**Kick-off: double-ended 90 degree live tool holder**

Users of Swiss-style lathes want to drill, tap and mill the end faces of parts in both the main spindle and the sub-spindle from one turret station. We will make a driven holder with its tool axis square to the shank and a collet chuck at each end: ISO 15488 ER11 in front, ER16 behind. Setters have their own collets, ER11 nuts and mounting bolts.

**Duty.** The hardest job is a 7 mm drill in steel: 3.5 N m, 800 N of thrust and 400 N of side force at either nose. The turret drive runs both ways, at up to 5,000 rpm at our pinion, and the control expects the tool to turn at pinion speed. Collet tapers may run out by 0.01 mm. Coolant and chips fly all day. Regreasing should be needed no more than every 400 hours, without dismantling.

**The turret gives us:**
- a bore for a 32 h6 shank, 28.5 mm long
- four M8 threads on 45 x 82 mm, with the bore midway across and 21 mm ahead of the rear pair; bolts go in from the tool side
- a 14 mm locating bore, 5 mm deep, round one front thread
- a 30-tooth, module 2, 20 degree bevel gear, cut for a 15-tooth pinion, its axis 71 mm above the mounting face; our pinion must pass the 32 mm bore

**Room.** The tool axis lies 95 mm from the mounting face, within 0.05 mm. Width is at most 90 mm. Nothing may reach more than 30 mm beyond the tool axis, away from the turret. The rear nut must end within 40 mm behind the shank's axis. One setter lifts the holder, so 7 kg at most.

**Business.** We plan 300 a year. This is a premium accessory: accuracy and life come before cost. Our maker is a precision machine shop. It has no bevel gear generator and can't grind or lap tooth flanks.

**Design reasoning**

**What the drill asks of the holder**

The drill needs 3.5 N m at the tool. I design the drive for 4 N m at the pinion, which leaves an eighth for losses in the gears. Thrust is 800 N and side force 400 N at either nose. Thrust acts 95 mm from the mounting face, so it tips the holder with 800 x 0.095 = 76 N m. Over bolt rows 82 mm apart that is about 930 N per pair of M8 bolts, a light load for them.

**One spindle for both ends**

Two separate spindles would let each end turn its own way, but they need a second set of bearings and seals, and a reversing gear between them. One spindle with a nose at each end needs none of these and fits in a body 78 mm wide, against 90 mm allowed. The price is that both tools turn together and the drive must reverse between ends, which it can.

**Getting down to the tool axis**

The simplest train puts a mitre pair directly on the spindle. The rear bearings would then have to sit behind the input gear. Its radius of 18.8 mm, the bearing pair (14), retainer (9), and neck and thread (24) put the nose about 66 mm behind the shank's axis, against 40 allowed.

So the mitre pair drives a lay shaft, and a spur pair carries the motion 46 mm down to the spindle. The rear nose can now tuck in under the housing's overhang. An idler between smaller gears would also bridge 46 mm, with 23 teeth each at module 1. But the root radius would be 10.25 mm, and the corners of a 5 mm keyway in a 16 mm bore lie at 10.6 mm: the keyway would break through. Two gears of 46 teeth avoid this and save a shaft.

The lower gear sets how far the holder reaches past the tool axis: 24 mm to its tips, 0.5 mm of air and a 2 mm floor make 26.5 mm.

**Teeth without flank grinding**

The turret fixes the pinion at 15 teeth, module 2. Its full crown would measure 33.6 mm, so I turn it to 31.8 mm to pass the bore. The mitres have 24 teeth at module 1.5. Tooth forces at 4 N m are 325 N on the pinion and 261 N on the mitres, both at mid-face, and 174 N on the spur gears.

A case-hardened gear moves in the quench and needs its flanks ground afterwards, which this shop can't do. All five gears are therefore 31CrMoV9, nitrided without a quench. Bevel teeth are milled on five axes and spur teeth hobbed. Each gear is cut 0.03 mm thin, for 0.06 mm of backlash in each pair inside the holder; at the pinion, the turret's gear adds its own share.

**A drive that fits inside 32 mm**

The shank is a hardened 42CrMo4 sleeve holding two 6001 bearings. The upper one lies in the 32 mm shank, where its 28 mm outside diameter leaves a 2 mm wall. A larger bearing would thin it further, and a smaller one would carry less of the pinion's side load.

The pinion overhangs on a 10 mm stub. Its side load of about 340 N acts 23 mm above the stub's root and bends it with 8 N m, or 81 MPa. At the keyway's start, counting only the 8.2 mm circle under its floor, 6.6 N m gives about 122 MPa. Trebled for the keyway's notch, that is 366 MPa, against about 500 MPa that 42CrMo4, hardened and tempered, endures in rotating bending.

One M5 screw draws gears, bearings and spacer against the shaft's head. The sleeve's waist is 0.05 mm shorter than the spacer, so the screw can't load the balls. The sleeve's flange is clamped between plate and housing.

**Holding the tool true**

A matched back-to-back pair of 7903 bearings sits behind the ER16 nose and takes thrust both ways. A 6902 near the ER11 nose floats, so the spindle can grow with heat. Rear-tool thrust goes into a shoulder in the housing: 800 N on about 77 mm2 is 10 MPa. Front-tool thrust goes into the rear retainer's M38 x 1 thread.

The spindle's weakest section is the thread relief in front, 12.6 mm outside and 7.5 inside. With 400 N at the nose, 21.7 mm away, it sees 51 MPa in bending, on top of about 70 MPa of tension from the splash ring's 15 N m. With the bending trebled for the groove, the sum is about 220 MPa; 31CrMoV9 also endures about 500. Two flats on the rear neck let a 17 mm spanner hold the spindle against either collet nut, so that this torque stays out of the gears.

**A steel body**

An aluminium housing would be lighter. But 40 degrees of warming would open a 30 mm seat by 0.014 mm more than the steel bearing grows, and that would leave the nose bearings loose under a side force. The housing is 42CrMo4, stress relieved before finishing. The plate is C45, ground on both faces. A solid steel block of 78 x 127 x 121.5 mm weighs 9.4 kg, so the narrow foot, the space under the overhang and the gear rooms are needed for the mass too.

The shank centres the holder. A hollow hexagonal dowel round one bolt sets its angle, and friction under the four bolts carries the load.

**Keeping coolant out and grease in**

The spindle's front lock nut is also a splash ring, turning with 0.4 mm of air in its retainer. Behind it runs a two-lip seal. A second seal sits in the rear retainer, a third on the pinion's neck, and O-rings close the sleeve, retainers and caps. Sealant closes the joint between plate and housing. Grease enters through a plug in the plate's side and reaches the mitres by a channel. A second plug, in the housing, lets air and old grease out.

**Made from stock, 300 a year**

At this volume castings and forgings would not repay their tooling, so every made piece is cut from bar or block. Shafts are turned, keywayed, hardened and ground. The housing's spindle seats step up toward the rear, so one holding grinds them all. The gear rooms have round ends for the cutter.

Bearings, seals, O-rings, keys, shims, screws, the spring washer, dowels, plugs and the lay shaft's lock nut are bought.

**Order of assembly**

1. Lower the spindle's gear into its slot and feed the spindle, with bearing pair and inner spacer, through it from the rear.
2. Fit the rear retainer, then the front spacer, bearing, retainer and splash ring, and the collet nut.
3. Lower the upper spur gear and one mitre in; feed the lay shaft through from the front. Fit nut, rear bearing, shims and caps.
4. Press in the dowels. Build the input shaft into its sleeve and set it on the housing.
5. Lower the plate over the shank and fit its screws. Correct the mitre mesh with the shim under the front cap, then the lay shaft's end play with the one under the rear cap.

**Check against the brief**

- *Torque, thrust and side force:* shaft strength met by calculation at 4 N m, 800 N and 400 N, with at most 366 MPa in bending against about 500, notch included, at the sections worked out; tooth stresses and the life of teeth and bearings are to be calculated before release, then tested.
- *Tool speed equal to pinion speed, both ways:* met; both inner pairs are 1:1.
- *5,000 rpm:* to be tested. The spur teeth run at 12 m/s in grease, and heat is the risk. Handbooks keep ordinary grease to about 4 m/s, so a faster grease, its fill and the heat balance must be settled first.
- *Tool axis at 95 mm:* met as a nominal size; the 0.05 mm is to be measured, and housing and plate still need tolerances that share it.
- *Taper runout of 0.01 mm:* to be tested.
- *ER11 and ER16 seats:* met in nominal form; to be gauged.
- *Turret fit:* met in nominal sizes, the shank's h6 to be measured: shank 32 x 28.5 mm, bolts on 45 x 82 mm from the tool side (the rear pair goes in with the collet nut off), locator 4 mm high, gear axis at 71 mm, pinion 31.8 mm.
- *Width:* met, 78 mm of 90.
- *Reach past the tool axis:* met, 26.5 mm of 30.
- *Rear nut:* met, 28.5 mm behind the shank's axis when empty and about 33 mm with an open collet, of 40.
- *Mass:* met; I aimed at 5.9 kg, and the pieces add up to about 6.3 kg, of 7.
- *Coolant and chips:* to be tested.
- *Regreasing every 400 hours:* the ports need no dismantling; the interval is to be tested. They don't reach the nose bearings, which keep their first grease; its life has to be worked out.
- *300 a year:* feasible from stock, not costed. Each bevel gear takes an estimated 70 minutes of tooth milling, so three take 3.5 hours per holder, or 1,050 hours a year, which the maker has yet to confirm.

The weak spots still open are that milling time, the 2 mm shank wall and the 2 mm floor under the lower gear, whose give under load I must work out before release, and the spindle's nose threads, which must be masked during nitriding.

design.py (build123d, millimetres) builds the pieces and their assembly, and ends with product, the parts list, where each made piece names the folder of its shop programs. Its other words: bodies: what moves as one, the first standing still; joins: how the copies of a body hold; joints: a tree, each at 0 in the pose drawn; couples: gears, screws, belts and cables; order: each copy with the way it comes from, and how far; show: about six seconds of the product at work; stands: false if it is held, hung or bolted down; mounted: what a wall, door or bench holds; part_of: the larger machine; carries: the load of its use; yearly: how many are made in a year; spec: the ratings, loads, sizes and flows of such a product; fills: oil, gas, sand, potting or vacuum in a vessel, not drawn; tolerances: datums, sizes and fits that matter, by piece. Part 1 of 2:

FILE: design.py
"""Offset 90 degree live tool holder: bevel pinion, mitre pair, spur pair and a double-ended spindle, ER11 in front and ER16 behind."""
from math import acos, atan, cos, pi, radians, sin, tan
from typing import NamedTuple

from build123d import *


class Ring(NamedTuple):
    bore: float
    d: float
    width: float


class Thread(NamedTuple):
    d: float
    pitch: float
    length: float


class Key(NamedTuple):
    width: float
    length: float
    in_shaft: float
    in_hub: float


class Bevel(NamedTuple):
    module: float
    teeth: int
    mate_teeth: int
    face: float
    crown_d: float
    hub_d: float
    bore: float
    length: float
    mounting: float  # from the back face to the mate's axis


EDGE, LEAD = 0.5, 0.3  # chamfers of turned ends and hole mouths, and lead-ins of seats

# Bought parts
INPUT_BEARING, LAY_BEARING = Ring(12, 28, 8), Ring(9, 24, 7)  # 6001, 609
FRONT_BEARING, NOSE_BEARING = Ring(15, 28, 7), Ring(17, 30, 7)  # 6902, 7903
BALL_D, BALLS = 3.97, 14
SEAL, REAR_SEAL = Ring(20, 28, 5), Ring(22, 28, 4)
PINION_SHIM, MITRE_SHIM = Ring(10, 16, 0.5), Ring(12, 18, 0.5)  # DIN 988; they set the input shaft's gears
END_SHIM, END_PLAY = Ring(17, 24, 0.5), 0.1  # DIN 988, under each cap: the front one sets the mitre mesh, the rear one this play
PINION_KEY, MITRE_KEY, SPUR_KEY = Key(3, 12, 1.8, 1.4), Key(4, 10, 2.5, 1.8), Key(5, 12, 3, 2.3)  # DIN 6885 A
NUT, NUT_D, NUT_FACE_D, NUT_SLOT = Thread(12, 1, 7.6), 21, 17, 3  # GUK, self-locking
SPRING_WASHER = Ring(5.1, 9.2, 1.2)  # DIN 127 B
CORD, GLAND_DEPTH, GLAND_W, FACE_RING_D = 2, 1.6, 2.6, 40  # O-rings and their grooves
FACE_GLAND = Ring(FACE_RING_D, FACE_RING_D + 2 * GLAND_W, GLAND_DEPTH)
DOWEL_D, DOWEL_L, DOWEL_TAP, DOWEL_FLAT = 6, 20, Thread(4, 0.7, 6), 0.15  # ISO 8735, with a flat that lets the air out
M5_CAP, M6_CAP = (5, 8.5, 4), (6, 10, 5)  # ISO 4762: thread, head, socket
PINION_SCREW_L, FLUSH_SCREW_L, SUNK_SCREW_L, KNURLS = 12, 35, 20, 36

# Axes
SPINDLE_Z, INPUT_Y = 26.5, 81
SPUR_MODULE, SPUR_TEETH = 1, 46
LAY_Z = SPINDLE_Z + SPUR_MODULE * SPUR_TEETH

# Gears
PRESSURE_ANGLE, BACKLASH = 20, 0.03  # backlash: off each gear's teeth
PINION = Bevel(module=2, teeth=15, mate_teeth=30, face=12, crown_d=31.8, hub_d=25, bore=10, length=26, mounting=46.5)
HUB_FILLET = 0.5
PINION_NECK_L = 5  # runs in the shank's seal
MITRE = Bevel(module=1.5, teeth=24, mate_teeth=24, face=7.5, crown_d=37.6, hub_d=24, bore=12, length=12, mounting=26)
SPUR_FACE, SPUR_HUB = 8, Ring(16, 27, 14)
SPUR_STEPS = [(SPUR_MODULE * (SPUR_TEETH + 2), SPUR_FACE), (SPUR_HUB.d, SPUR_HUB.width - SPUR_FACE)]
MITRE_BACK_Y = INPUT_Y - MITRE.mounting
SPUR_Y = MITRE_BACK_Y - SPUR_HUB.width  # the front of both spur gears' teeth
INPUT_TURN, SPINDLE_TURN = 180 / MITRE.teeth, 180 / SPUR_TEETH  # half a tooth, into mesh with the lay shaft

# Housing
WIDTH, LENGTH, HOUSING_H, FRONT_Y = 78, 127, 89, 7
FOOT_W, FOOT_H, FOOT_CHAMFER, FOOT_END_Y = 64, 37, 6, 80
SHOULDER_Z = FOOT_H + (WIDTH - FOOT_W) / 2
OVERHANG_Z, SLOPE_Y, SLOPE_ANGLE = 51, 112, 30
SLOPE_TOP_Z = OVERHANG_Z + (LENGTH - SLOPE_Y) / tan(radians(SLOPE_ANGLE))

# Base plate; its top is the face that goes onto the turret
PLATE_T, PLATE_CHAMFER = 32.5, 1
FACE_Z = HOUSING_H + PLATE_T
SCREW_X, SCREW_ROWS = 25.5, (31, 66.5, 117)
FLUSH_SCREWS = [(SCREW_X, SCREW_ROWS[0]), (-SCREW_X, SCREW_ROWS[1]), (SCREW_X, SCREW_ROWS[2]),
                (-SCREW_X, SCREW_ROWS[2])]
SUNK_SCREW = (SCREW_X, SCREW_ROWS[1])
SCREW_HOLE_D, COUNTERBORE_D, FLUSH_DEPTH, SUNK_DEPTH = 6.6, 11, 6.5, 21.5
JOINT_TAP = Thread(6, 1, 11)
DOWELS = [(-31, 35), (31, 92)]
DOWEL_HOLE_D, DOWEL_SUNK, DOWEL_SLIP_D, DOWEL_PILOT_D = 5.99, 12, 6.02, 5.8  # tight in the housing, free in the plate
REAM_PAST = 1  # a reamer goes so far past its pin, and the drill so far past the reamer

# Four M8 bolts, which the setter brings, go through housing and plate into the turret: 130 long in front, 80 behind
BOLT_X, BOLT_ROWS, PLATE_BOLT_D = 22.5, (20, 102), 9.5
BOLTS = [(x, y) for y in BOLT_ROWS for x in (-BOLT_X, BOLT_X)]
M8_HOLE_D, BOLT_SEAT_D, BOLT_SEAT_DEPTH = 8.5, 14, 8.5
BOLT_ENTRIES = [(BOLTS[:2], 0), (BOLTS[2:], OVERHANG_Z)]  # places, and the face that the heads sink into

# Screws in the two tapped holes pull the plate off its dowels
PULL_TAP, PULL_HOLES = Thread(8, 1.25, PLATE_T), [(0, BOLT_ROWS[0]), (0, SCREW_ROWS[2])]

# Locator: a hollow dowel round the first bolt
LOCATOR_AT, LOCATOR_TURN = BOLTS[0], 22
LOCATOR_AF, LOCATOR_D, LOCATOR_H, LOCATOR_COLLAR = 12.7, 14, 4, Ring(PLATE_BOLT_D, 16, 0.6)
LOCATOR_SEAT_D, LOCATOR_PILOT_D, LOCATOR_SUNK, LOCATOR_GRIP = 14, 13.7, 10, 0.03
LOCATOR_ROOM = (16.5, 0.8)  # the collar lies in it, under the face that goes onto the turret
LOCATOR_HEX_L = LOCATOR_H + LOCATOR_ROOM[1] - LOCATOR_COLLAR.width
LOCATOR_STEPS = [(LOCATOR_SEAT_D + LOCATOR_GRIP, LOCATOR_SUNK - LOCATOR_ROOM[1]), (LOCATOR_COLLAR.d, LOCATOR_COLLAR.width),
                 (LOCATOR_D, LOCATOR_HEX_L)]

# Input shaft stack, upward
MITRE_BACK_Z = LAY_Z + MITRE.mounting
LOWER_BEARING_Z = MITRE_BACK_Z + MITRE_SHIM.width
INPUT_SPACER = Ring(12.1, 16, 30.5)
UPPER_BEARING_Z = LOWER_BEARING_Z + INPUT_BEARING.width + INPUT_SPACER.width
PINION_Z = UPPER_BEARING_Z + INPUT_BEARING.width + PINION_SHIM.width
WASHER, WASHER_Z = Ring(5.5, 14, 2.5), PINION_Z + PINION.length
DRAW = 0.5  # a seat ends so far inside what is clamped on it
INPUT_HEAD_D, INPUT_HEAD_T, PINION_TAP = 16, 2, Thread(5, 0.8, 9.5)
INPUT_Z = MITRE_BACK_Z - MITRE.length - INPUT_HEAD_T
STUB_FILLET, PINION_KEY_IN = 0.8, 2.5  # the stub's root, and how far inside the pinion its keyway starts
STUB_AT = UPPER_BEARING_Z + INPUT_BEARING.width - 2 * DRAW - INPUT_Z
INPUT_STEPS = [(INPUT_HEAD_D, INPUT_HEAD_T), (INPUT_BEARING.bore, STUB_AT - INPUT_HEAD_T),
               (PINION.bore, WASHER_Z - DRAW - INPUT_Z - STUB_AT)]
INPUT_KEYS = [(MITRE_KEY, MITRE.bore, INPUT_HEAD_T + MITRE.length / 2),
              (PINION_KEY, PINION.bore, PINION_Z + PINION_KEY_IN + PINION_KEY.length / 2 - INPUT_Z)]

# Shank sleeve
SHANK_D, SHANK_L, SHANK_CHAMFER, SLEEVE_D, SLEEVE_SUNK = 32, 28.5, 1, 40, 0.5  # 32 h6 goes into the turret
SLEEVE_PLAY, SLEEVE_WAIST_D = 0.01, 24
INPUT_PLAY = 0.05  # the waist is so much shorter than the spacer, so the pinion screw can't load the balls
FLANGE, BELL_DEPTH = Ring(41, 48, 9), 6.5
FLANGE_NIP = 0.01  # the flange is ground so much over the measured depth of its recess, so the plate clamps it
FLANGE_ROOM = (48.5, FLANGE.width - FLANGE_NIP)
SLEEVE_L = PLATE_T + SHANK_L
SLEEVE_STEPS = [(FLANGE.d, FLANGE.width), (SLEEVE_D - SLEEVE_PLAY, PLATE_T - SLEEVE_SUNK - FLANGE.width),
                (SHANK_D, SHANK_L + SLEEVE_SUNK)]
WAIST_AT, WAIST_L = LOWER_BEARING_Z + INPUT_BEARING.width + INPUT_PLAY - HOUSING_H, INPUT_SPACER.width - INPUT_PLAY
SLEEVE_BORES = [(FLANGE.bore, BELL_DEPTH), (INPUT_BEARING.d, WAIST_AT - BELL_DEPTH),
                (SLEEVE_WAIST_D, WAIST_L), (INPUT_BEARING.d, SLEEVE_L - WAIST_AT - WAIST_L)]

# Splash ring: the spindle's lock nut, drawn tight on the front nose's thread by a pin wrench
SPLASH, SPLASH_SUNK = Ring(14, 31.5, 7.5), 0.5
SPLASH_HUB_D, SPLASH_HUB_L = 26, 3.5
SPLASH_LAND_L, SPLASH_PILOT = 7, (FRONT_BEARING.bore + 0.03, 3.5)  # the seal's land, and the bore that centres it
SPLASH_STEPS = [(SPLASH.d, SPLASH.width - SPLASH_HUB_L), (SPLASH_HUB_D, SPLASH_HUB_L), (SEAL.bore, SPLASH_LAND_L)]
SPLASH_L = SPLASH.width + SPLASH_LAND_L
SPLASH_THREAD = Thread(SPLASH.bore, 0.75, SPLASH_L - SPLASH_PILOT[1])
SPLASH_PINS, SPLASH_TURN = (22.5, 3.5, 2.5), 110  # pin holes: circle, diameter, depth; their angle from the keyway

# Front retainer: it carries the seal, and its nose seats in the housing
RETAINER_D, RETAINER_HEAD_T, RETAINER_PINS = 48.6, 6.5, (41, 4.5, 3)
RETAINER_THREAD, RETAINER_NOSE_D, RETAINER_NOSE_L = Thread(34, 1, 5.5), 31.8, 3
RETAINER_ROOM = (49, RETAINER_HEAD_T + 0.3)  # the head stays off this floor
RETAINER_GLAND_D, RETAINER_GLAND_AT = RETAINER_ROOM[0] - 2 * GLAND_DEPTH, RETAINER_ROOM[1] - GLAND_W
RELIEF_W, RELIEF_DEPTH = 1.5, 0.7  # at the end of each fine thread
RETAINER_L = RETAINER_HEAD_T + RETAINER_THREAD.length + RETAINER_NOSE_L
RETAINER_STEPS = [(RETAINER_D, RETAINER_GLAND_AT), (RETAINER_GLAND_D, RETAINER_HEAD_T - RETAINER_GLAND_AT),
                  (RETAINER_THREAD.d, RETAINER_THREAD.length), (RETAINER_NOSE_D, RETAINER_NOSE_L)]
LABYRINTH, SEAL_SEAT_L = 0.4, SEAL.width + DRAW  # the gap round the splash ring
SPLASH_ROOM_L = SPLASH_SUNK + SPLASH.width + LABYRINTH
RETAINER_BORES = [(SPLASH.d + 2 * LABYRINTH, SPLASH_ROOM_L - SPLASH_HUB_L), (SPLASH_HUB_D + 2 * LABYRINTH, SPLASH_HUB_L),
                  (SEAL.bore + 2 * LABYRINTH, RETAINER_L - SEAL_SEAT_L - SPLASH_ROOM_L), (SEAL.d, SEAL_SEAT_L)]

# Rear retainer: a slotted ring, flush in the foot, that clamps the nose bearings' outer rings and carries the seal
RING_THREAD, RING_L = Thread(38, 1, 6), 9
RING_BORE, RING_CHAMFER = 22.5, 0.8
RING_SLOTS, RING_SLOT_W, RING_SLOT_DEPTH, RING_TURN = 4, 5, 2, 25
RING_GLAND_D = RING_THREAD.d - RING_THREAD.pitch - 2 * GLAND_DEPTH
RING_STEPS = [(RING_THREAD.d, RING_THREAD.length), (RING_GLAND_D, RING_L - RING_THREAD.length)]
RING_BORES = [(RING_BORE, RING_L - REAR_SEAL.width - DRAW), (REAR_SEAL.d, REAR_SEAL.width + DRAW)]

# Spindle stack, rearward: the floating front bearing, the gear between two spacers, the locating pair
FRONT_BEARING_Y = FRONT_Y + SPLASH_SUNK + SPLASH_L
FRONT_SPACER_Y, INNER_SPACER_Y = FRONT_BEARING_Y + FRONT_BEARING.width, SPUR_Y + SPUR_FACE
HUB_Y, SHOULDER_Y = INNER_SPACER_Y - SPUR_HUB.width, FOOT_END_Y - RING_L
PAIR_Y, ABUTMENT_Y = SHOULDER_Y - NOSE_BEARING.width, SHOULDER_Y - 2 * NOSE_BEARING.width
FRONT_SPACER = Ring(15.05, 19.5, HUB_Y - FRONT_SPACER_Y)
INNER_SPACER = Ring(17.05, 27.4, ABUTMENT_Y - INNER_SPACER_Y)  # its rim runs close in the housing and keeps the gears' grease out
SPACER_NECK = (21, 0.5)
SPACER_STEPS = [SPACER_NECK, (INNER_SPACER.d, INNER_SPACER.width - SPACER_NECK[1])]

# Spindle; both noses have the taper and thread of ISO 15488, and the setter brings the collets and the front nut
ER11, ER16, TAPER_ANGLE, TOOL_BORE_DEPTH = (11, 7.5), (16, 10.5), 8, 30  # mouth, and the bore behind the taper
NOSE_PROUD, NOSE_RELIEF_W = 9.5, 1.2  # the relief lies inside the splash ring
NOSE_Y, NOSE_L = FRONT_Y + SPLASH_SUNK - NOSE_PROUD, NOSE_PROUD + SPLASH_THREAD.length + NOSE_RELIEF_W
NOSE = SPLASH_THREAD._replace(length=NOSE_L - NOSE_RELIEF_W)
REAR_NOSE, REAR_NOSE_CHAMFER = Thread(22, 1.5, 18), 1  # its end, inside the nut
NECK_D, NECK_L = 19.5, 6
FLATS_AF, FLATS_L, FLATS_TURN = 17, NECK_L - 2 * HUB_FILLET, 105  # a spanner holds the spindle here against either nut
SHOULDER_AT, NECK_AT = SHOULDER_Y - NOSE_Y, FOOT_END_Y - NOSE_Y
GEAR_SEAT_AT, REAR_NOSE_AT = HUB_Y + DRAW - NOSE_Y, NECK_AT + NECK_L
JOURNAL_AT, SPINDLE_L = GEAR_SEAT_AT + SPUR_HUB.width, REAR_NOSE_AT + REAR_NOSE.length
SPINDLE_STEPS = [(NOSE.d, NOSE_L), (FRONT_BEARING.bore, GEAR_SEAT_AT - NOSE_L), (SPUR_HUB.bore, SPUR_HUB.width),
                 (NOSE_BEARING.bore, SHOULDER_AT - JOURNAL_AT), (REAR_SEAL.bore, RING_L), (NECK_D, NECK_L),
                 (REAR_NOSE.d, REAR_NOSE.length)]
SPINDLE_LEADS = [(FRONT_BEARING.bore, NOSE_L), (SPUR_HUB.bore, GEAR_SEAT_AT), (NOSE_BEARING.bore, JOURNAL_AT)]
SPINDLE_KEYS = [(SPUR_KEY, SPUR_HUB.bore, GEAR_SEAT_AT + SPUR_HUB.width / 2)]

# Collet nut, ER16; with no collet in it, it is run on until its lip meets the nose
COLLET_NUT, COLLET_NUT_FACE_D, COLLET_NUT_CONE = Ring(13, 32, 17.5), 21, 30
FLUTES, FLUTE_W, FLUTE_DEPTH, FLUTE_AT, FLUTE_TURN = 6, 6, 2.7, 2, 7
LIP, LIP_AT, LIP_OFFSET = Ring(16.7, 19, 1), 12, 1  # off centre, it draws the collet out by its groove
COLLET_NUT_THREAD, COLLET_NUT_RELIEF_D = REAR_NOSE._replace(length=9.5), 22.4
SEAT_D, SEAT_AT, SEAT_ANGLE = 16, 14.5, 30  # bears on the collet's front cone
SEAT_L = (SEAT_D - COLLET_NUT.bore) / 2 / tan(radians(SEAT_ANGLE))
COLLET_NUT_RIM = COLLET_NUT.width - (COLLET_NUT.d - COLLET_NUT_FACE_D) / 2 * tan(radians(COLLET_NUT_CONE))

# Caps: both screw into the housing and seat on their heads
CAP_D, CAP_T, CAP_TAP = 28.5, 3.5, Thread(5, 0.8, 8)  # a stud and jam nut in this hole turn the cap
CAP_THREAD, CAP_SPIGOT_D, CAP_RECESS = Thread(26, 1, 7), LAY_BEARING.d - 0.15, (19, 0.5)
FRONT_SPIGOT_L, REAR_SPIGOT_L = 12, 3
CAP_GLAND_D, CAP_GLAND_AT = LAY_BEARING.d - 2 * GLAND_DEPTH, 17.5
REAR_CAP_Y, REAR_CAP_GLAND_D, REAR_CAP_PINS = 115, 23, (18, 3.5, 2.5)
FRONT_CAP_STEPS, REAR_CAP_STEPS = ([(CAP_D, CAP_T), (CAP_THREAD.d, CAP_THREAD.length), (CAP_SPIGOT_D, length)]
                                   for length in (FRONT_SPIGOT_L, REAR_SPIGOT_L))

# Lay shaft
LAY_Y = FRONT_Y + CAP_THREAD.length + FRONT_SPIGOT_L + END_SHIM.width
LAY_END_Y = REAR_CAP_Y - CAP_THREAD.length - REAR_SPIGOT_L - END_SHIM.width - END_PLAY
SPUR_SEAT_L, LAY_NUT_Y = SPUR_HUB.width - DRAW, MITRE_BACK_Y + MITRE.length
RUN_OUT = 1.5  # thread on each side of the lock nut
NUT_THREAD, LAY_THREAD_AT = NUT._replace(length=NUT.length + 2 * RUN_OUT), LAY_NUT_Y - RUN_OUT - LAY_Y
LAY_NECK_D, LAY_COLLAR_D, LAY_COLLAR_L, LAY_TAIL_D = 13, 21, 5, 10.7
LAY_JOURNAL = (LAY_BEARING.bore + 0.005, LAY_BEARING.width)  # k5
LAY_STEPS = [LAY_JOURNAL, (LAY_NECK_D, SPUR_Y - LAY_COLLAR_L - LAY_Y - LAY_BEARING.width),
             (LAY_COLLAR_D, LAY_COLLAR_L), (SPUR_HUB.bore, SPUR_SEAT_L),
             (MITRE.bore, DRAW + MITRE.length + NUT.length + RUN_OUT),
             (LAY_TAIL_D, LAY_END_Y - LAY_BEARING.width - LAY_NUT_Y - NUT.length - RUN_OUT), LAY_JOURNAL]
LAY_LEADS = [(SPUR_HUB.bore, SPUR_Y + SPUR_SEAT_L - LAY_Y), (NUT.d, LAY_THREAD_AT + NUT_THREAD.length)]
LAY_KEYS = [(SPUR_KEY, SPUR_HUB.bore, SPUR_Y + SPUR_SEAT_L / 2 - LAY_Y),
            (MITRE_KEY, MITRE.bore, MITRE_BACK_Y + MITRE_KEY.length / 2 - LAY_Y)]

# Inside the housing
RETAINER_TAP, RING_TAP, LAY_TAP = RETAINER_THREAD._replace(length=13), RING_THREAD._replace(length=7), CAP_THREAD._replace(length=8.5)
RING_ROOM_DEPTH = RING_L + DRAW  # the ring seats on the bearings, not on this floor
SPOT_FACE_D, REAR_CAP_MOUTH = CAP_D + 1, (REAR_CAP_GLAND_D + 2 * GLAND_DEPTH, 3)
SLOT_W, SPUR_SLOT_Y, SPUR_FLOOR_Z = 20, SPUR_Y + SPUR_FACE / 2, 2
GEAR_SLOTS = [(INPUT_Y - 20, 41, LAY_Z - 24), (SPUR_SLOT_Y, 52, SPUR_FLOOR_Z)]  # y, length, floor
PLATE_SLOT_L, PLATE_SLOT_DEPTH = 42, 8.5
WELL_D, WELL_MOUTH_D, WELL_FLOOR_Z = 34, 40, 55

# Grease goes in at the plate's plug, onto the mitre gears, and out at the housing's
PLUG, PLUG_TAP, PORT_DEPTH, PASSAGE_D = Thread(8, 1, 8), Thread(8, 1, 9.5), 11.5, 5
FEED_X, CHANNEL_DEPTH = 28, 3
PLUG_Y, DRAIN_D = 31, 3.5

UP = (Align.CENTER, Align.CENTER, Align.MIN)


def rearward(y, z):
    """A place on a level axis, with the piece's z toward the rear."""
    return Location((0, y, z), (-90, 0, 0))


def forward(y, z):
    return Location((0, y, z), (90, 0, 0))


def total(steps):
    return sum(length for _, length in steps)


def stepped(steps, start=0, mode=Mode.ADD):
    """Cylinders (diameter, length), one after the other along z."""
    for d, length in steps:
        with Locations((0, 0, start)):
            Cylinder(d / 2, length, align=UP, mode=mode)
        start += length


def rims(piece, *places):
    """The circular edges at these (diameter, z)."""
    return [e for e in piece.edges().filter_by(GeomType.CIRCLE) for d, z in places
            if abs(2 * e.radius - d) < 1e-3 and (e.arc_center - Vector(0, 0, z)).length < 1e-3]


def groove(d, depth, start, width):
    add(Pos(Z=start) * make_ring(Ring(d - 2 * depth, d, width)), mode=Mode.SUBTRACT)


def core_d(thread):
    return round(thread.d - thread.pitch, 1)


def drill_depth(thread):
    return thread.length + 2 * thread.pitch


def tapped_hole(thread):
    Hole(thread.d / 2, thread.length)
    Hole(core_d(thread) / 2, drill_depth(thread))


def tapped_seat(thread, depth, d):
    """A chamfered thread, its core to this depth, and there the lead-in of a bearing seat."""
    CounterSinkHole(thread.d / 2, thread.d / 2 + LEAD, thread.length, 90)
    Hole(core_d(thread) / 2, depth)
    with Locations((0, 0, -depth)):
        CounterSinkHole(d / 2, d / 2 + LEAD, EDGE, 90)


def mouth(d, size=LEAD):
    Cone(d / 2, d / 2 + size, size, align=(Align.CENTER, Align.CENTER, Align.MAX), mode=Mode.SUBTRACT)


def taper_length(mouth_d, bore):
    return (mouth_d - bore) / 2 / tan(radians(TAPER_ANGLE))


def reamed_hole(d, pilot_d, pin_depth):
    Hole(d / 2, pin_depth + REAM_PAST)
    Hole(pilot_d / 2, pin_depth + 2 * REAM_PAST)


def port():
    CounterSinkHole(PLUG_TAP.d / 2, PLUG_TAP.d / 2 + EDGE, PLUG_TAP.length, 90)
    Hole(core_d(PLUG_TAP) / 2, PORT_DEPTH)


def pin_holes(circle, d, depth, angle=0):
    with PolarLocations(circle / 2, 2, angle):
        Hole(d / 2, depth)


def key_seat(key, d, z):
    """The floor of a keyway on the +x side of a shaft."""
    return Plane((d / 2 - key.in_shaft, 0, z), x_dir=(0, 0, 1), z_dir=(1, 0, 0)).location


def keyed_bore(d, key, length):
    for end in (Rot(X=180), Pos(Z=length)):
        with Locations(end):
            Hole(d / 2, length)
            mouth(d, EDGE)
    Box(d / 2 + key.in_hub, key.width, length, align=(Align.MIN, Align.CENTER, Align.MIN), mode=Mode.SUBTRACT)


def tooth_gap(module, teeth):
    """The room between two involute teeth, on the +x side of the gear's centre."""
    pitch_r, angle = module * teeth / 2, radians(PRESSURE_ANGLE)
    flank = []
    for height in (-1.25, -0.9, -0.6, -0.3, 0, 0.4, 0.8, 1.2):
        r = pitch_r + height * module
        roll = acos(min(1, pitch_r * cos(angle) / r))
        half = pi / 2 / teeth + BACKLASH / 2 / pitch_r + tan(roll) - roll - tan(angle) + angle
        flank.append((r * cos(half), r * sin(half)))
    other = [(x, -y) for x, y in flank]
    with BuildSketch() as gap:
        with BuildLine():
            Spline(*flank)
            Line(flank[-1], other[-1])
            Spline(*other)
            Line(other[0], flank[0])
        make_face()
        fillet(gap.vertices().group_by(Axis.X)[0], 0.35 * module)
    return gap.sketch


def bevel_cone(gear):
    """Pitch radius, pitch angle, and the size of the toe as a share of the heel."""
    r, angle = gear.module * gear.teeth / 2, atan(gear.teeth / gear.mate_teeth)
    return r, angle, 1 - gear.face * sin(angle) / r


def bevel_outline(gear):
    """(r, z) of the blank: up the back cone, over the crown and the face cone, into the dished toe."""
    r, angle, toe = bevel_cone(gear)
    tip_r, tip_drop = r + gear.module * cos(angle), r / tan(angle) - gear.module * sin(angle)
    back = [(d / 2, gear.mounting - r / tan(angle) + (d / 2 - r) * tan(angle)) for d in (gear.hub_d, gear.crown_d)]
    face = [(x, gear.mounting - tip_drop * x / tip_r) for x in (gear.crown_d / 2, toe * tip_r)]
    return [*back, *face, (toe * tip_r - (face[1][1] - gear.length) / tan(angle), gear.length)]


def make_ring(size):
    with BuildPart() as ring:
        Cylinder(size.d / 2, size.width, align=UP)
        Hole(size.bore / 2)
    return ring.part


def make_bevel_gear(gear, key):
    r, angle, toe = bevel_cone(gear)
    gap = Pos(-r / cos(angle), 0) * tooth_gap(gear.module, gear.teeth / cos(angle))
    sections = [Plane((share * r, 0, gear.mounting - share * r / tan(angle)), x_dir=(cos(angle), 0, sin(angle)),
                      z_dir=(-sin(angle), 0, cos(angle))) * scale(gap, share, about=(0, 0, 0)) for share in (1.05, toe - 0.05)]
    cutter = loft(sections)
    with BuildPart() as bevel:
        with BuildSketch(Plane.XZ):
            Polygon((0, 0), (gear.hub_d / 2, 0), *bevel_outline(gear), (0, gear.length), align=None)
        revolve(axis=Axis.Z)
        with PolarLocations(0, gear.teeth, 180 / gear.teeth):
            add(cutter, mode=Mode.SUBTRACT)
        keyed_bore(gear.bore, key, gear.length)
    return bevel.part


def make_drive_pinion():
    gear = make_bevel_gear(PINION, PINION_KEY)
    with BuildPart() as pinion:
        add(gear)
        groove(PINION.hub_d, (PINION.hub_d - SEAL.bore) / 2, 0, PINION_NECK_L)
        chamfer(rims(pinion, (SEAL.bore, 0)), EDGE)
        fillet(rims(pinion, (SEAL.bore, PINION_NECK_L)), HUB_FILLET)
    return pinion.part


def make_mitre_gear():
    return make_bevel_gear(MITRE, MITRE_KEY)


def make_spur_gear():
    gap = tooth_gap(SPUR_MODULE, SPUR_TEETH)
    with BuildPart() as gear:
        stepped(SPUR_STEPS)
        chamfer(rims(gear, (SPUR_HUB.d, SPUR_HUB.width)), EDGE)
        fillet(rims(gear, (SPUR_HUB.d, SPUR_FACE)), HUB_FILLET)
        with BuildSketch():
            with PolarLocations(0, SPUR_TEETH, 180 / SPUR_TEETH):
                add(gap)
        extrude(amount=SPUR_FACE, mode=Mode.SUBTRACT)
        keyed_bore(SPUR_HUB.bore, SPUR_KEY, SPUR_HUB.width)
    return gear.part


def housing_section():
    """(x, z) round the front face."""
    right = [(FOOT_W / 2 - FOOT_CHAMFER, 0), (FOOT_W / 2, FOOT_CHAMFER), (FOOT_W / 2, FOOT_H),
             (WIDTH / 2, SHOULDER_Z), (WIDTH / 2, HOUSING_H)]
    return right + [(-x, z) for x, z in reversed(right)]


def make_housing():
    with BuildPart() as housing:
        with BuildSketch(Plane.XZ.offset(-FRONT_Y)):
            Polygon(*housing_section(), align=None)
        extrude(amount=FRONT_Y - LENGTH)
        with BuildSketch(Plane.YZ):
            Polygon((FOOT_END_Y, 0), (LENGTH, 0), (LENGTH, SLOPE_TOP_Z), (SLOPE_Y, OVERHANG_Z), (FOOT_END_Y, OVERHANG_Z), align=None)
        extrude(amount=WIDTH, both=True, mode=Mode.SUBTRACT)
        front, foot_end, _ = housing.faces().filter_by(Axis.Y).sort_by(Axis.Y)
        sides = [e for e in housing.edges() if abs(e.center().X) > FOOT_W / 2 and e.center().Y > FOOT_END_Y + EDGE]
        chamfer([*front.edges(), *foot_end.edges().sort_by(Axis.Z)[:-1], *sides], EDGE)
        for y, length, floor in GEAR_SLOTS:  # the gears drop in through these
            with BuildSketch(Plane(origin=(0, y, floor))):
                SlotOverall(length, SLOT_W)
            extrude(amount=HOUSING_H, mode=Mode.SUBTRACT)
        with Locations((0, INPUT_Y, HOUSING_H)):
            CounterSinkHole(WELL_D / 2, WELL_MOUTH_D / 2, HOUSING_H - WELL_FLOOR_Z, 90)
        with Locations(forward(FRONT_Y, SPINDLE_Z)):
            Hole(RETAINER_ROOM[0] / 2, RETAINER_ROOM[1])
            tapped_seat(RETAINER_TAP, RETAINER_L, FRONT_BEARING.d)
            Hole(FRONT_BEARING.d / 2)  # ground to H5
        with Locations(rearward(FOOT_END_Y, SPINDLE_Z)):
            tapped_seat(RING_TAP, RING_ROOM_DEPTH, NOSE_BEARING.d)
            Hole(NOSE_BEARING.d / 2, FOOT_END_Y - ABUTMENT_Y)  # ground to JS5
        with Locations(rearward(LENGTH, LAY_Z)):
            CounterBoreHole(LAY_BEARING.d / 2, SPOT_FACE_D / 2, LENGTH - REAR_CAP_Y)
        with Locations(forward(FRONT_Y, LAY_Z), rearward(REAR_CAP_Y, LAY_Z)):
            tapped_seat(LAY_TAP, drill_depth(LAY_TAP), LAY_BEARING.d)
        with Locations(rearward(REAR_CAP_Y, LAY_Z)):
            CounterSinkHole(REAR_CAP_MOUTH[0] / 2, REAR_CAP_MOUTH[0] / 2 + EDGE, REAR_CAP_MOUTH[1], 90)
        with BuildSketch(Plane.XY.offset(HOUSING_H)):  # leads the grease under the sleeve's flange
            SlotCenterPoint(((WELL_D / 2 + FEED_X) / 2, INPUT_Y), (FEED_X, INPUT_Y), PASSAGE_D)
        extrude(amount=-CHANNEL_DEPTH, mode=Mode.SUBTRACT)
        with Locations(Location((FOOT_W / 2, PLUG_Y, SPINDLE_Z), (0, 90, 0))):
            port()
            Hole(DRAIN_D / 2, FOOT_W / 2)
        for places, z in BOLT_ENTRIES:
            with Locations(*[Location((x, y, z), (180, 0, 0)) for x, y in places]):
                CounterBoreHole(M8_HOLE_D / 2, BOLT_SEAT_D / 2, BOLT_SEAT_DEPTH)
                mouth(BOLT_SEAT_D)
        with Locations((0, 0, HOUSING_H)):
            with Locations(*FLUSH_SCREWS, SUNK_SCREW):
                tapped_hole(JOINT_TAP)
            with Locations(*DOWELS):
                reamed_hole(DOWEL_HOLE_D, DOWEL_PILOT_D, DOWEL_SUNK)
    return housing.part


def make_base_plate():
    with BuildPart() as plate:
        Box(WIDTH, LENGTH, PLATE_T, align=(Align.CENTER, Align.MIN, Align.MIN))
        chamfer(plate.edges().filter_by(Axis.Z), PLATE_CHAMFER)
        chamfer(plate.edges().group_by(Axis.Z)[-1], PLATE_CHAMFER)
        chamfer(plate.edges().group_by(Axis.Z)[0], LEAD)
        with Locations((0, 0, PLATE_T)):
            with Locations((0, INPUT_Y)):
                CounterSinkHole(SLEEVE_D / 2, SLEEVE_D / 2 + EDGE, counter_sink_angle=90)
            with Locations(*FLUSH_SCREWS):
                CounterBoreHole(SCREW_HOLE_D / 2, COUNTERBORE_D / 2, FLUSH_DEPTH)
            with Locations(SUNK_SCREW):
                CounterBoreHole(SCREW_HOLE_D / 2, COUNTERBORE_D / 2, SUNK_DEPTH)
            with Locations(*FLUSH_SCREWS, SUNK_SCREW):
                mouth(COUNTERBORE_D)
            with Locations(*BOLTS):
                CounterSinkHole(PLATE_BOLT_D / 2, PLATE_BOLT_D / 2 + LEAD, counter_sink_angle=90)
            with Locations(*PULL_HOLES):
                CounterSinkHole(PULL_TAP.d / 2, PULL_TAP.d / 2 + EDGE, counter_sink_angle=90)
            with Locations(LOCATOR_AT):
                reamed_hole(LOCATOR_SEAT_D, LOCATOR_PILOT_D, LOCATOR_SUNK)
                Hole(LOCATOR_ROOM[0] / 2, LOCATOR_ROOM[1])
        with Locations(*DOWELS):
            reamed_hole(DOWEL_SLIP_D, DOWEL_PILOT_D, DOWEL_L - DOWEL_SUNK)
        with Locations((0, INPUT_Y)):
            Hole(FLANGE_ROOM[0] / 2, FLANGE_ROOM[1])
            Hole(FACE_GLAND.d / 2, FLANGE.width + FACE_GLAND.width)
        with BuildSketch(Plane(origin=(0, SPUR_SLOT_Y, 0))):  # clears the upper spur gear
            SlotOverall(PLATE_SLOT_L, SLOT_W)
        extrude(amount=PLATE_SLOT_DEPTH, mode=Mode.SUBTRACT)
        with Locations(Location((WIDTH / 2, INPUT_Y, PLATE_T / 2), (0, 90, 0))):
            port()
        with Locations((FEED_X, INPUT_Y)):
            Hole(PASSAGE_D / 2, PLATE_T / 2)
    return plate.part


def make_shank_sleeve():
    with BuildPart() as sleeve:
        stepped(SLEEVE_STEPS)
        stepped(SLEEVE_BORES, mode=Mode.SUBTRACT)
        chamfer(rims(sleeve, (SHANK_D, SLEEVE_L)), SHANK_CHAMFER)
        chamfer(rims(sleeve, (SLEEVE_D - SLEEVE_PLAY, PLATE_T - SLEEVE_SUNK)), EDGE)
        chamfer(rims(sleeve, (SEAL.d, SLEEVE_L)), LEAD)
    return sleeve.part


def make_shaft(steps, keys, leads=(), end=EDGE):
    with BuildPart() as shaft:
        stepped(steps)
        chamfer(rims(shaft, (steps[0][0], 0)), EDGE)
        chamfer(rims(shaft, (steps[-1][0], total(steps))), end)
        if leads:
            chamfer(rims(shaft, *leads), LEAD)
        for key, d, z in keys:
            with BuildSketch(key_seat(key, d, z)):
                SlotOverall(key.length, key.width)
            extrude(amount=key.width, mode=Mode.SUBTRACT)
    return shaft.part


def make_input_shaft():
    with BuildPart() as shaft:
        add(make_shaft(INPUT_STEPS, INPUT_KEYS))
        fillet(rims(shaft, (PINION.bore, STUB_AT)), STUB_FILLET)
        with Locations((0, 0, total(INPUT_STEPS))):
            tapped_hole(PINION_TAP)
    return shaft.part


def make_lay_shaft():
    return make_shaft(LAY_STEPS, LAY_KEYS, LAY_LEADS)


def make_spindle():
    with BuildPart() as spindle:
        add(make_shaft(SPINDLE_STEPS, SPINDLE_KEYS, SPINDLE_LEADS, REAR_NOSE_CHAMFER))
        chamfer(rims(spindle, (REAR_SEAL.bore, NECK_AT)), LEAD)
        chamfer(rims(spindle, (REAR_NOSE.d, REAR_NOSE_AT)), EDGE)
        fillet(rims(spindle, (NECK_D, NECK_AT), (NECK_D, REAR_NOSE_AT)), HUB_FILLET)
        groove(NOSE.d, RELIEF_DEPTH, NOSE.length, NOSE_RELIEF_W)
        for end, (mouth_d, bore) in ((Pos(), ER11), (Pos(Z=SPINDLE_L) * Rot(X=180), ER16)):
            with Locations(end):
                Hole(bore / 2, TOOL_BORE_DEPTH)
                Cone(mouth_d / 2, bore / 2, taper_length(mouth_d, bore), align=UP, mode=Mode.SUBTRACT)
        with Locations((0, 0, NECK_AT + HUB_FILLET)), PolarLocations(FLATS_AF / 2, 2, FLATS_TURN):
            Box(NECK_D, NECK_D, FLATS_L, align=(Align.MIN, Align.CENTER, Align.MIN), mode=Mode.SUBTRACT)
    return spindle.part


def make_collet_nut():
    bore, d, length = COLLET_NUT
    with BuildPart() as flute:
        with BuildSketch(Plane.YZ.offset(d / 2)), Locations((0, length)):
            SlotOverall(2 * (length - FLUTE_AT), FLUTE_W, rotation=90)
        extrude(amount=-FLUTE_DEPTH)
        fillet(flute.faces().sort_by(Axis.X)[0].edges(), HUB_FILLET)
    with BuildPart() as nut:
        with BuildSketch(Plane.XZ):
            Polygon((0, 0), (d / 2, 0), (d / 2, COLLET_NUT_RIM), (COLLET_NUT_FACE_D / 2, length), (bore / 2, length),
                    (bore / 2, SEAT_AT + SEAT_L), (SEAT_D / 2, SEAT_AT), (LIP.d / 2, SEAT_AT),
                    (LIP.d / 2, LIP_AT + LIP.width), (0, LIP_AT + LIP.width), align=None)
        revolve(axis=Axis.Z)
        stepped([(REAR_NOSE.d, COLLET_NUT_THREAD.length), (COLLET_NUT_RELIEF_D, LIP_AT - COLLET_NUT_THREAD.length)], mode=Mode.SUBTRACT)
        with Locations((LIP_OFFSET, 0)):
            Hole(LIP.bore / 2, LIP_AT + LIP.width)
        chamfer(rims(nut, (d, 0)), EDGE)
        chamfer(rims(nut, (REAR_NOSE.d, 0), (bore, length)), LEAD)
        with PolarLocations(0, FLUTES):
            add(flute.part, mode=Mode.SUBTRACT)
    return nut.part


def make_splash_ring():
    with BuildPart() as ring:
        stepped(SPLASH_STEPS)
        stepped([(SPLASH.bore, SPLASH_THREAD.length), SPLASH_PILOT], mode=Mode.SUBTRACT)
        chamfer(rims(ring, (SPLASH.d, 0), (SPLASH.bore, 0)), LEAD)
        chamfer(rims(ring, (SEAL.bore, SPLASH_L)), EDGE)
        pin_holes(*SPLASH_PINS, SPLASH_TURN)
    return ring.part


def make_rear_retainer():
    with BuildPart() as ring:
        stepped(RING_STEPS)
        stepped(RING_BORES, mode=Mode.SUBTRACT)
        chamfer(rims(ring, (RING_THREAD.d, 0), (RING_THREAD.d, RING_THREAD.length)), RING_CHAMFER)
        chamfer(rims(ring, (RING_GLAND_D, RING_L), (REAR_SEAL.d, RING_L)), LEAD)
        with PolarLocations(0, RING_SLOTS):
            Box(RING_THREAD.d, RING_SLOT_W, RING_SLOT_DEPTH, align=(Align.MIN, Align.CENTER, Align.MIN), mode=Mode.SUBTRACT)
    return ring.part


def make_front_retainer():
    with BuildPart() as retainer:
        stepped(RETAINER_STEPS)
        stepped(RETAINER_BORES, mode=Mode.SUBTRACT)
        chamfer(rims(retainer, (SEAL.d, RETAINER_L)), LEAD)
        chamfer(rims(retainer, (RETAINER_GLAND_D, RETAINER_HEAD_T)), EDGE)
        groove(RETAINER_THREAD.d, RELIEF_DEPTH, RETAINER_HEAD_T, RELIEF_W)
        pin_holes(*RETAINER_PINS)
    return retainer.part


def make_cap(steps):
    with BuildPart() as cap:
        stepped(steps)
        chamfer(rims(cap, (CAP_D, 0), (CAP_SPIGOT_D, total(steps))), LEAD)
        chamfer(rims(cap, (CAP_THREAD.d, total(steps[:2]))), EDGE)
        with Locations((0, 0, total(steps))):  # clears the bearing's inner ring
            Hole(CAP_RECESS[0] / 2, CAP_RECESS[1])
    return cap.part


def make_bearing_cap():
    with BuildPart() as cap:
        add(make_cap(FRONT_CAP_STEPS))
        groove(CAP_THREAD.d, RELIEF_DEPTH, CAP_T, RELIEF_W)
        groove(CAP_SPIGOT_D, (CAP_SPIGOT_D - CAP_GLAND_D) / 2, CAP_GLAND_AT, GLAND_W)
        tapped_hole(CAP_TAP)
        chamfer(rims(cap, (CAP_TAP.d, 0)), LEAD)
    return cap.part


def make_rear_cap():
    with BuildPart() as cap:
        add(make_cap(REAR_CAP_STEPS))
        groove(CAP_THREAD.d, (CAP_THREAD.d - REAR_CAP_GLAND_D) / 2, CAP_T, GLAND_W)
        pin_holes(*REAR_CAP_PINS)
    return cap.part


def make_locator():
    with BuildPart() as locator:
        stepped(LOCATOR_STEPS)
        chamfer(rims(locator, (LOCATOR_STEPS[0][0], 0), (LOCATOR_D, total(LOCATOR_STEPS))), EDGE)
        with BuildSketch(Plane.XY.offset(total(LOCATOR_STEPS[:2]))):
            Circle(LOCATOR_COLLAR.d)
            RegularPolygon(LOCATOR_AF / 2, 6, major_radius=False, mode=Mode.SUBTRACT)
        extrude(amount=LOCATOR_HEX_L, mode=Mode.SUBTRACT)
        Hole(LOCATOR_COLLAR.bore / 2)
    return locator.part


def make_inner_spacer():
    with BuildPart() as spacer:
        stepped(SPACER_STEPS)
        Hole(INNER_SPACER.bore / 2)
    return spacer.part


def make_front_spacer():
    return make_ring(FRONT_SPACER)


def make_input_spacer():
    return make_ring(INPUT_SPACER)


def make_pinion_washer():
    return make_ring(WASHER)


def make_ball_bearing(size):
    """Inner ring, and outer ring with its shields."""
    wall = 0.16 * (size.d - size.bore)
    with BuildPart() as outer:
        add(make_ring(Ring(size.bore + 2 * wall + 0.1, size.d, size.width)))  # solid where balls and cage run
        with Locations((0, 0, 0), (0, 0, size.width)):
            Hole(size.d / 2 - wall, 0.3)
    return make_ring(Ring(size.bore, size.bore + 2 * wall, size.width)), outer.part


def make_nose_bearing():
    """Inner ring with the balls, and outer ring with its back on z = 0."""
    bore, d, width = NOSE_BEARING
    mean = (bore + d) / 4
    with BuildPart() as inner:
        add(make_ring(Ring(bore, 2 * mean - 0.6 * BALL_D, width)))
        chamfer(rims(inner, (bore, 0), (bore, width)), 0.3)
        with Locations((0, 0, width / 2)), PolarLocations(mean, BALLS):
            Sphere(BALL_D / 2)  # they roll in a cage; drawn fast on the ring
    with BuildPart() as outer:
        Cylinder(d / 2, width, align=UP)
        stepped([(2 * mean + 0.4 * BALL_D, width / 2), (2 * mean + 0.94 * BALL_D, width / 2)], mode=Mode.SUBTRACT)
        with Locations((0, 0, width / 2)):
            Torus(mean, 0.52 * BALL_D, mode=Mode.SUBTRACT)
        chamfer(rims(outer, (d, 0)), 0.3)
        chamfer(rims(outer, (d, width)), 0.15)
    return inner.part, outer.part


def make_lip_seal(size):
    """Its back and second lip lie at z = 0; the main lip holds against what comes from above."""
    r, rim, w = size.bore / 2, size.d / 2, size.width  # as fitted; free, the case is over size and the lip under
    with BuildPart() as seal:
        with BuildSketch(Plane.XZ):
            Polygon((r + 0.8, 0), (rim, 0), (rim, w), (rim - 1, w), (rim - 1, 1), (r + 1.6, 1), (r + 1.2, w - 1),
                    (r + 0.8, w - 1), (r, w - 2), (r + 0.8, 1.5), (r, 0.6), align=None)
        revolve(axis=Axis.Z)
    return seal.part


def make_o_ring(mean_d):
    with BuildPart() as ring:
        Torus(mean_d / 2, CORD / 2)  # its gland squeezes it by a fifth; drawn round
    return ring.part


def make_key(size):
    with BuildPart() as key:
        with BuildSketch():
            SlotOverall(size.length, size.width)
        extrude(amount=size.width)
        chamfer(key.edges().group_by(Axis.Z)[0] + key.edges().group_by(Axis.Z)[-1], 0.2)
    return key.part


def make_shim(size):
    return make_ring(Ring(size.bore + 0.06, size.d - 0.1, size.width))


def make_lock_nut():
    with BuildPart() as nut:
        add(make_ring(Ring(NUT.d, NUT_D, NUT.length)))  # in one with its nylon locking ring
        chamfer(rims(nut, (NUT_D, 0)), (NUT_D - NUT_FACE_D) / 2)
        with PolarLocations(NUT_D / 2, 4):  # for a slot socket
            Box(NUT_SLOT, NUT_SLOT, NUT.length, align=UP, mode=Mode.SUBTRACT)
    return nut.part


def make_dowel():
    with BuildPart() as dowel:
        Cylinder(DOWEL_D / 2, DOWEL_L, align=UP)
        chamfer(dowel.edges().filter_by(GeomType.CIRCLE), EDGE)
        split(bisect_by=Plane.YZ.offset(DOWEL_FLAT - DOWEL_D / 2))
        with Locations((0, 0, DOWEL_L)):
            tapped_hole(DOWEL_TAP)
    return dowel.part


def make_spring_washer():
    with BuildPart() as washer:
        add(make_ring(SPRING_WASHER))  # pressed flat; free, it is twice as high
        Box(SPRING_WASHER.d, 0.6, SPRING_WASHER.width, align=(Align.MIN, Align.CENTER, Align.MIN), mode=Mode.SUBTRACT)
    return washer.part


def make_cap_screw(d, head_d, socket, length, knurls=0):
    with BuildPart() as screw:
        stepped([(d, length), (head_d, d)], -length)
        chamfer(rims(screw, (d, -length), (head_d, d)), EDGE)
        with BuildSketch(Plane.XY.offset(d)):
            RegularPolygon(socket / 2, 6, major_radius=False)
        extrude(amount=-0.55 * d, mode=Mode.SUBTRACT)
        if knurls:
            with PolarLocations(head_d / 2, knurls):
                Box(0.25, 0.25, d - 1, rotation=(0, 0, 45), align=UP, mode=Mode.SUBTRACT)
    return screw.part


def make_headless_screw(size):
    with BuildPart() as screw:
        stepped([(size.d, size.length)], -size.length)
        chamfer(rims(screw, (size.d, 0), (size.d, -size.length)), 0.6)
        with BuildSketch():
            RegularPolygon(size.d / 4, 6, major_radius=False)
        extrude(amount=-size.d / 2, mode=Mode.SUBTRACT)
    return screw.part


if __name__ == "__main__":
    def on_input(z, flip=0):
        return Location((0, INPUT_Y, z), (0, 0, INPUT_TURN)) * Rot(X=flip)

    def on_spindle(y, flip=0):
        return rearward(y, SPINDLE_Z) * Rot(Z=SPINDLE_TURN) * Rot(X=flip)

    mitre, spur = make_mitre_gear(), make_spur_gear()
    ball_inner, ball_outer = make_ball_bearing(INPUT_BEARING)
    lay_inner, lay_outer = make_ball_bearing(LAY_BEARING)
    front_inner, front_outer = make_ball_bearing(FRONT_BEARING)
    nose_inner, nose_outer = make_nose_bearing()
    seal, end_shim, plug = make_lip_seal(SEAL), make_shim(END_SHIM), make_headless_screw(PLUG)
    mitre_key, spur_key = make_key(MITRE_KEY), make_key(SPUR_KEY)
    screw, dowel = make_cap_screw(*M6_CAP, FLUSH_SCREW_L), make_dowel()
    front_cap, rear_cap = rearward(FRONT_Y - CAP_T, LAY_Z), forward(REAR_CAP_Y + CAP_T, LAY_Z)
    ball_places = [on_input(LOWER_BEARING_Z), on_input(UPPER_BEARING_Z)]
    lay_places = [rearward(LAY_Y, LAY_Z), forward(LAY_END_Y, LAY_Z)]
    nose_places = [on_spindle(PAIR_Y, 180), on_spindle(PAIR_Y)]  # back to back
    assembly = Compound(children=[
        Location() * make_housing(),  # Housing-1
        Location((0, 0, HOUSING_H)) * make_base_plate(),  # Base plate-1
        Location((0, INPUT_Y, HOUSING_H)) * make_shank_sleeve(),  # Shank sleeve-1
        Location((*LOCATOR_AT, FACE_Z - LOCATOR_SUNK), (0, 0, LOCATOR_TURN)) * make_locator(),  # Locator-1
        on_input(INPUT_Z) * make_input_shaft(),  # Input shaft-1
        on_input(MITRE_BACK_Z, 180) * mitre,  # Mitre gear-1
        on_input(LOWER_BEARING_Z + INPUT_BEARING.width) * make_input_spacer(),  # Input spacer-1
        on_input(PINION_Z) * make_drive_pinion(),  # Drive pinion-1
        on_input(WASHER_Z) * make_pinion_washer(),  # Pinion washer-1
        rearward(LAY_Y, LAY_Z) * make_lay_shaft(),  # Lay shaft-1
        rearward(MITRE_BACK_Y, LAY_Z) * mitre,  # Mitre gear-2
        rearward(SPUR_Y, LAY_Z) * spur,  # Spur gear-1
        front_cap * make_bearing_cap(),  # Bearing cap-1
        rear_cap * make_rear_cap(),  # Rear cap-1
        on_spindle(NOSE_Y) * make_spindle(),  # Spindle-1
        on_spindle(FRONT_Y + SPLASH_SUNK) * make_splash_ring(),  # Splash ring-1
        on_spindle(FRONT_SPACER_Y) * make_front_spacer(),  # Front spacer-1
        on_spindle(INNER_SPACER_Y, 180) * spur,  # Spur gear-2
        on_spindle(ABUTMENT_Y, 180) * make_inner_spacer(),  # Inner spacer-1
        on_spindle(NOSE_Y + SPINDLE_L - LIP_AT) * Rot(Z=FLUTE_TURN) * make_collet_nut(),  # Collet nut-1
        rearward(FRONT_Y, SPINDLE_Z) * make_front_retainer(),  # Front retainer-1
        forward(FOOT_END_Y, SPINDLE_Z) * Rot(Z=RING_TURN) * make_rear_retainer(),  # Rear retainer-1
        *[place * ball_inner for place in ball_places],  # Ball bearing inner ring
        *[place * ball_outer for place in ball_places],  # Ball bearing outer ring
        *[place * lay_inner for place in lay_places],  # Lay bearing inner ring
        *[place * lay_outer for place in lay_places],  # Lay bearing outer ring
        on_spindle(FRONT_BEARING_Y) * front_inner,  # Front bearing inner ring-1
        on_spindle(FRONT_BEARING_Y) * front_outer,  # Front bearing outer ring-1
        *[place * nose_inner for place in nose_places],  # Nose bearing inner ring
        *[place * nose_outer for place in nose_places],  # Nose bearing outer ring
        on_input(UPPER_BEARING_Z + INPUT_BEARING.width + SEAL.width, 180) * seal,  # Lip seal-1
        forward(FRONT_Y + RETAINER_L - DRAW, SPINDLE_Z) * seal,  # Lip seal-2
        rearward(SHOULDER_Y + DRAW, SPINDLE_Z) * make_lip_seal(REAR_SEAL),  # Rear lip seal-1
        Location((0, INPUT_Y, HOUSING_H + FLANGE.width + GLAND_DEPTH / 2)) * make_o_ring(FACE_RING_D + CORD),  # Face O-ring-1
        rearward(FRONT_Y + RETAINER_GLAND_AT + GLAND_W / 2, SPINDLE_Z) * make_o_ring(RETAINER_GLAND_D + GLAND_DEPTH),  # Retainer O-ring-1
        rearward(FOOT_END_Y - RING_ROOM_DEPTH + GLAND_W / 2, SPINDLE_Z) * make_o_ring(RING_GLAND_D + GLAND_DEPTH),  # Rear retainer O-ring-1
        front_cap * Pos(Z=CAP_GLAND_AT + GLAND_W / 2) * make_o_ring(CAP_GLAND_D + GLAND_DEPTH),  # Cap O-ring-1
        rear_cap * Pos(Z=CAP_T + GLAND_W / 2) * make_o_ring(REAR_CAP_GLAND_D + GLAND_DEPTH),  # Rear cap O-ring-1
        on_input(INPUT_Z) * key_seat(*INPUT_KEYS[1]) * make_key(PINION_KEY),  # Pinion key-1
        on_input(INPUT_Z) * key_seat(*INPUT_KEYS[0]) * mitre_key,  # Mitre key-1
        rearward(LAY_Y, LAY_Z) * key_seat(*LAY_KEYS[1]) * mitre_key,  # Mitre key-2
        rearward(LAY_Y, LAY_Z) * key_seat(*LAY_KEYS[0]) * spur_key,  # Spur key-1
        on_spindle(NOSE_Y) * key_seat(*SPINDLE_KEYS[0]) * spur_key,  # Spur key-2
        on_input(PINION_Z, 180) * make_shim(PINION_SHIM),  # Pinion shim-1
        on_input(MITRE_BACK_Z) * make_shim(MITRE_SHIM),  # Shim-1
        *[rearward(y, LAY_Z) * end_shim for y in (LAY_Y - END_SHIM.width, LAY_END_Y)],  # End shim
        rearward(LAY_NUT_Y, LAY_Z) * make_lock_nut(),  # Lock nut-1
        on_input(WASHER_Z + WASHER.width) * make_spring_washer(),  # Spring washer-1
        on_input(WASHER_Z + WASHER.width + SPRING_WASHER.width) * make_cap_screw(*M5_CAP, PINION_SCREW_L, KNURLS),  # Pinion screw-1
        *[Location((x, y, FACE_Z - FLUSH_DEPTH)) * screw for x, y in FLUSH_SCREWS],  # Joining screw
        Location((*SUNK_SCREW, FACE_Z - SUNK_DEPTH)) * make_cap_screw(*M6_CAP, SUNK_SCREW_L),  # Sunk screw-1
        *[Location((x, y, HOUSING_H - DOWEL_SUNK)) * dowel for x, y in DOWELS],  # Dowel
        Location((FOOT_W / 2, PLUG_Y, SPINDLE_Z), (0, 90, 0)) * plug,  # Grease plug-1
        Location((WIDTH / 2, INPUT_Y, HOUSING_H + PLATE_T / 2), (0, 90, 0)) * plug,  # Grease plug-2
    ])


def thread(male, size, at, way=(0, 0, 1)):
    return {"male": male, "d": size.d, "pitch": size.pitch, "from": at, "to": Vector(at) + Vector(way) * size.length}


def made(folder, material, finish, *threads):
    return {"folder": folder, "material": material, "finish": finish, **({"threads": threads} if threads else {})}


def bought(name, material, finish, grams, *threads):
    return {"bought": name, "material": material, "finish": finish, "grams": grams, **({"threads": threads} if threads else {})}


def put(way, travel, *copies):
    return {"put": copies, "from": way, "travel": travel}


def rings(bearing, n):
    return f"{bearing} bearing inner ring-{n}", f"{bearing} bearing outer ring-{n}"


C45, CRMO = "steel C45", "alloy steel 42CrMo4"
NITRIDING = "nitriding steel 31CrMoV9"  # it hardens without a quench, so teeth and threads keep the form that they are cut to
BLACK, DARK, BLUED = "#6a6962 blackened steel", "#4f4841 blackened steel", "#5c6168 blackened steel"
GROUND = "#8e8c86 ground steel"
ABOVE, BELOW, FRONT, REAR, RIGHT = [0, 0, 1], [0, 0, -1], [0, -1, 0], [0, 1, 0], [1, 0, 0]
INPUT_KEY_WAY = Vector(RIGHT).rotate(Axis.Z, INPUT_TURN)
SPINDLE_KEY_WAY = Vector(RIGHT).rotate(Axis.Y, SPINDLE_TURN)
NOSE_BEARING_NAME = "angular contact bearing 7903, 17 x 30 x 7, 25 deg, P4, matched pair DB, light preload"
FRONT_BEARING_NAME = "deep groove ball bearing 6902-2Z, 15 x 28 x 7, P4"
JOURNAL_BAND = [-0.0025, 0.0025]  # js4

product = {
    "name": "Offset 90 degree live tool holder",
    "yearly": 300,
    "pieces": {
        "Housing": made("housing", CRMO, BLACK,
                        thread(False, RETAINER_TAP._replace(length=RETAINER_TAP.length - RETAINER_ROOM[1]),
                               (0, FRONT_Y + RETAINER_ROOM[1], SPINDLE_Z), REAR),
                        thread(False, RING_TAP, (0, FOOT_END_Y, SPINDLE_Z), FRONT),
                        thread(False, LAY_TAP, (0, FRONT_Y, LAY_Z), REAR), thread(False, LAY_TAP, (0, REAR_CAP_Y, LAY_Z), FRONT)),
        "Base plate": made("base_plate", C45, BLACK),
        "Shank sleeve": made("shank_sleeve", CRMO, GROUND),
        "Locator": made("locator", C45, BLACK),
        "Input shaft": made("input_shaft", CRMO, GROUND),
        "Input spacer": made("input_spacer", C45, GROUND),
        "Drive pinion": made("drive_pinion", NITRIDING, DARK),
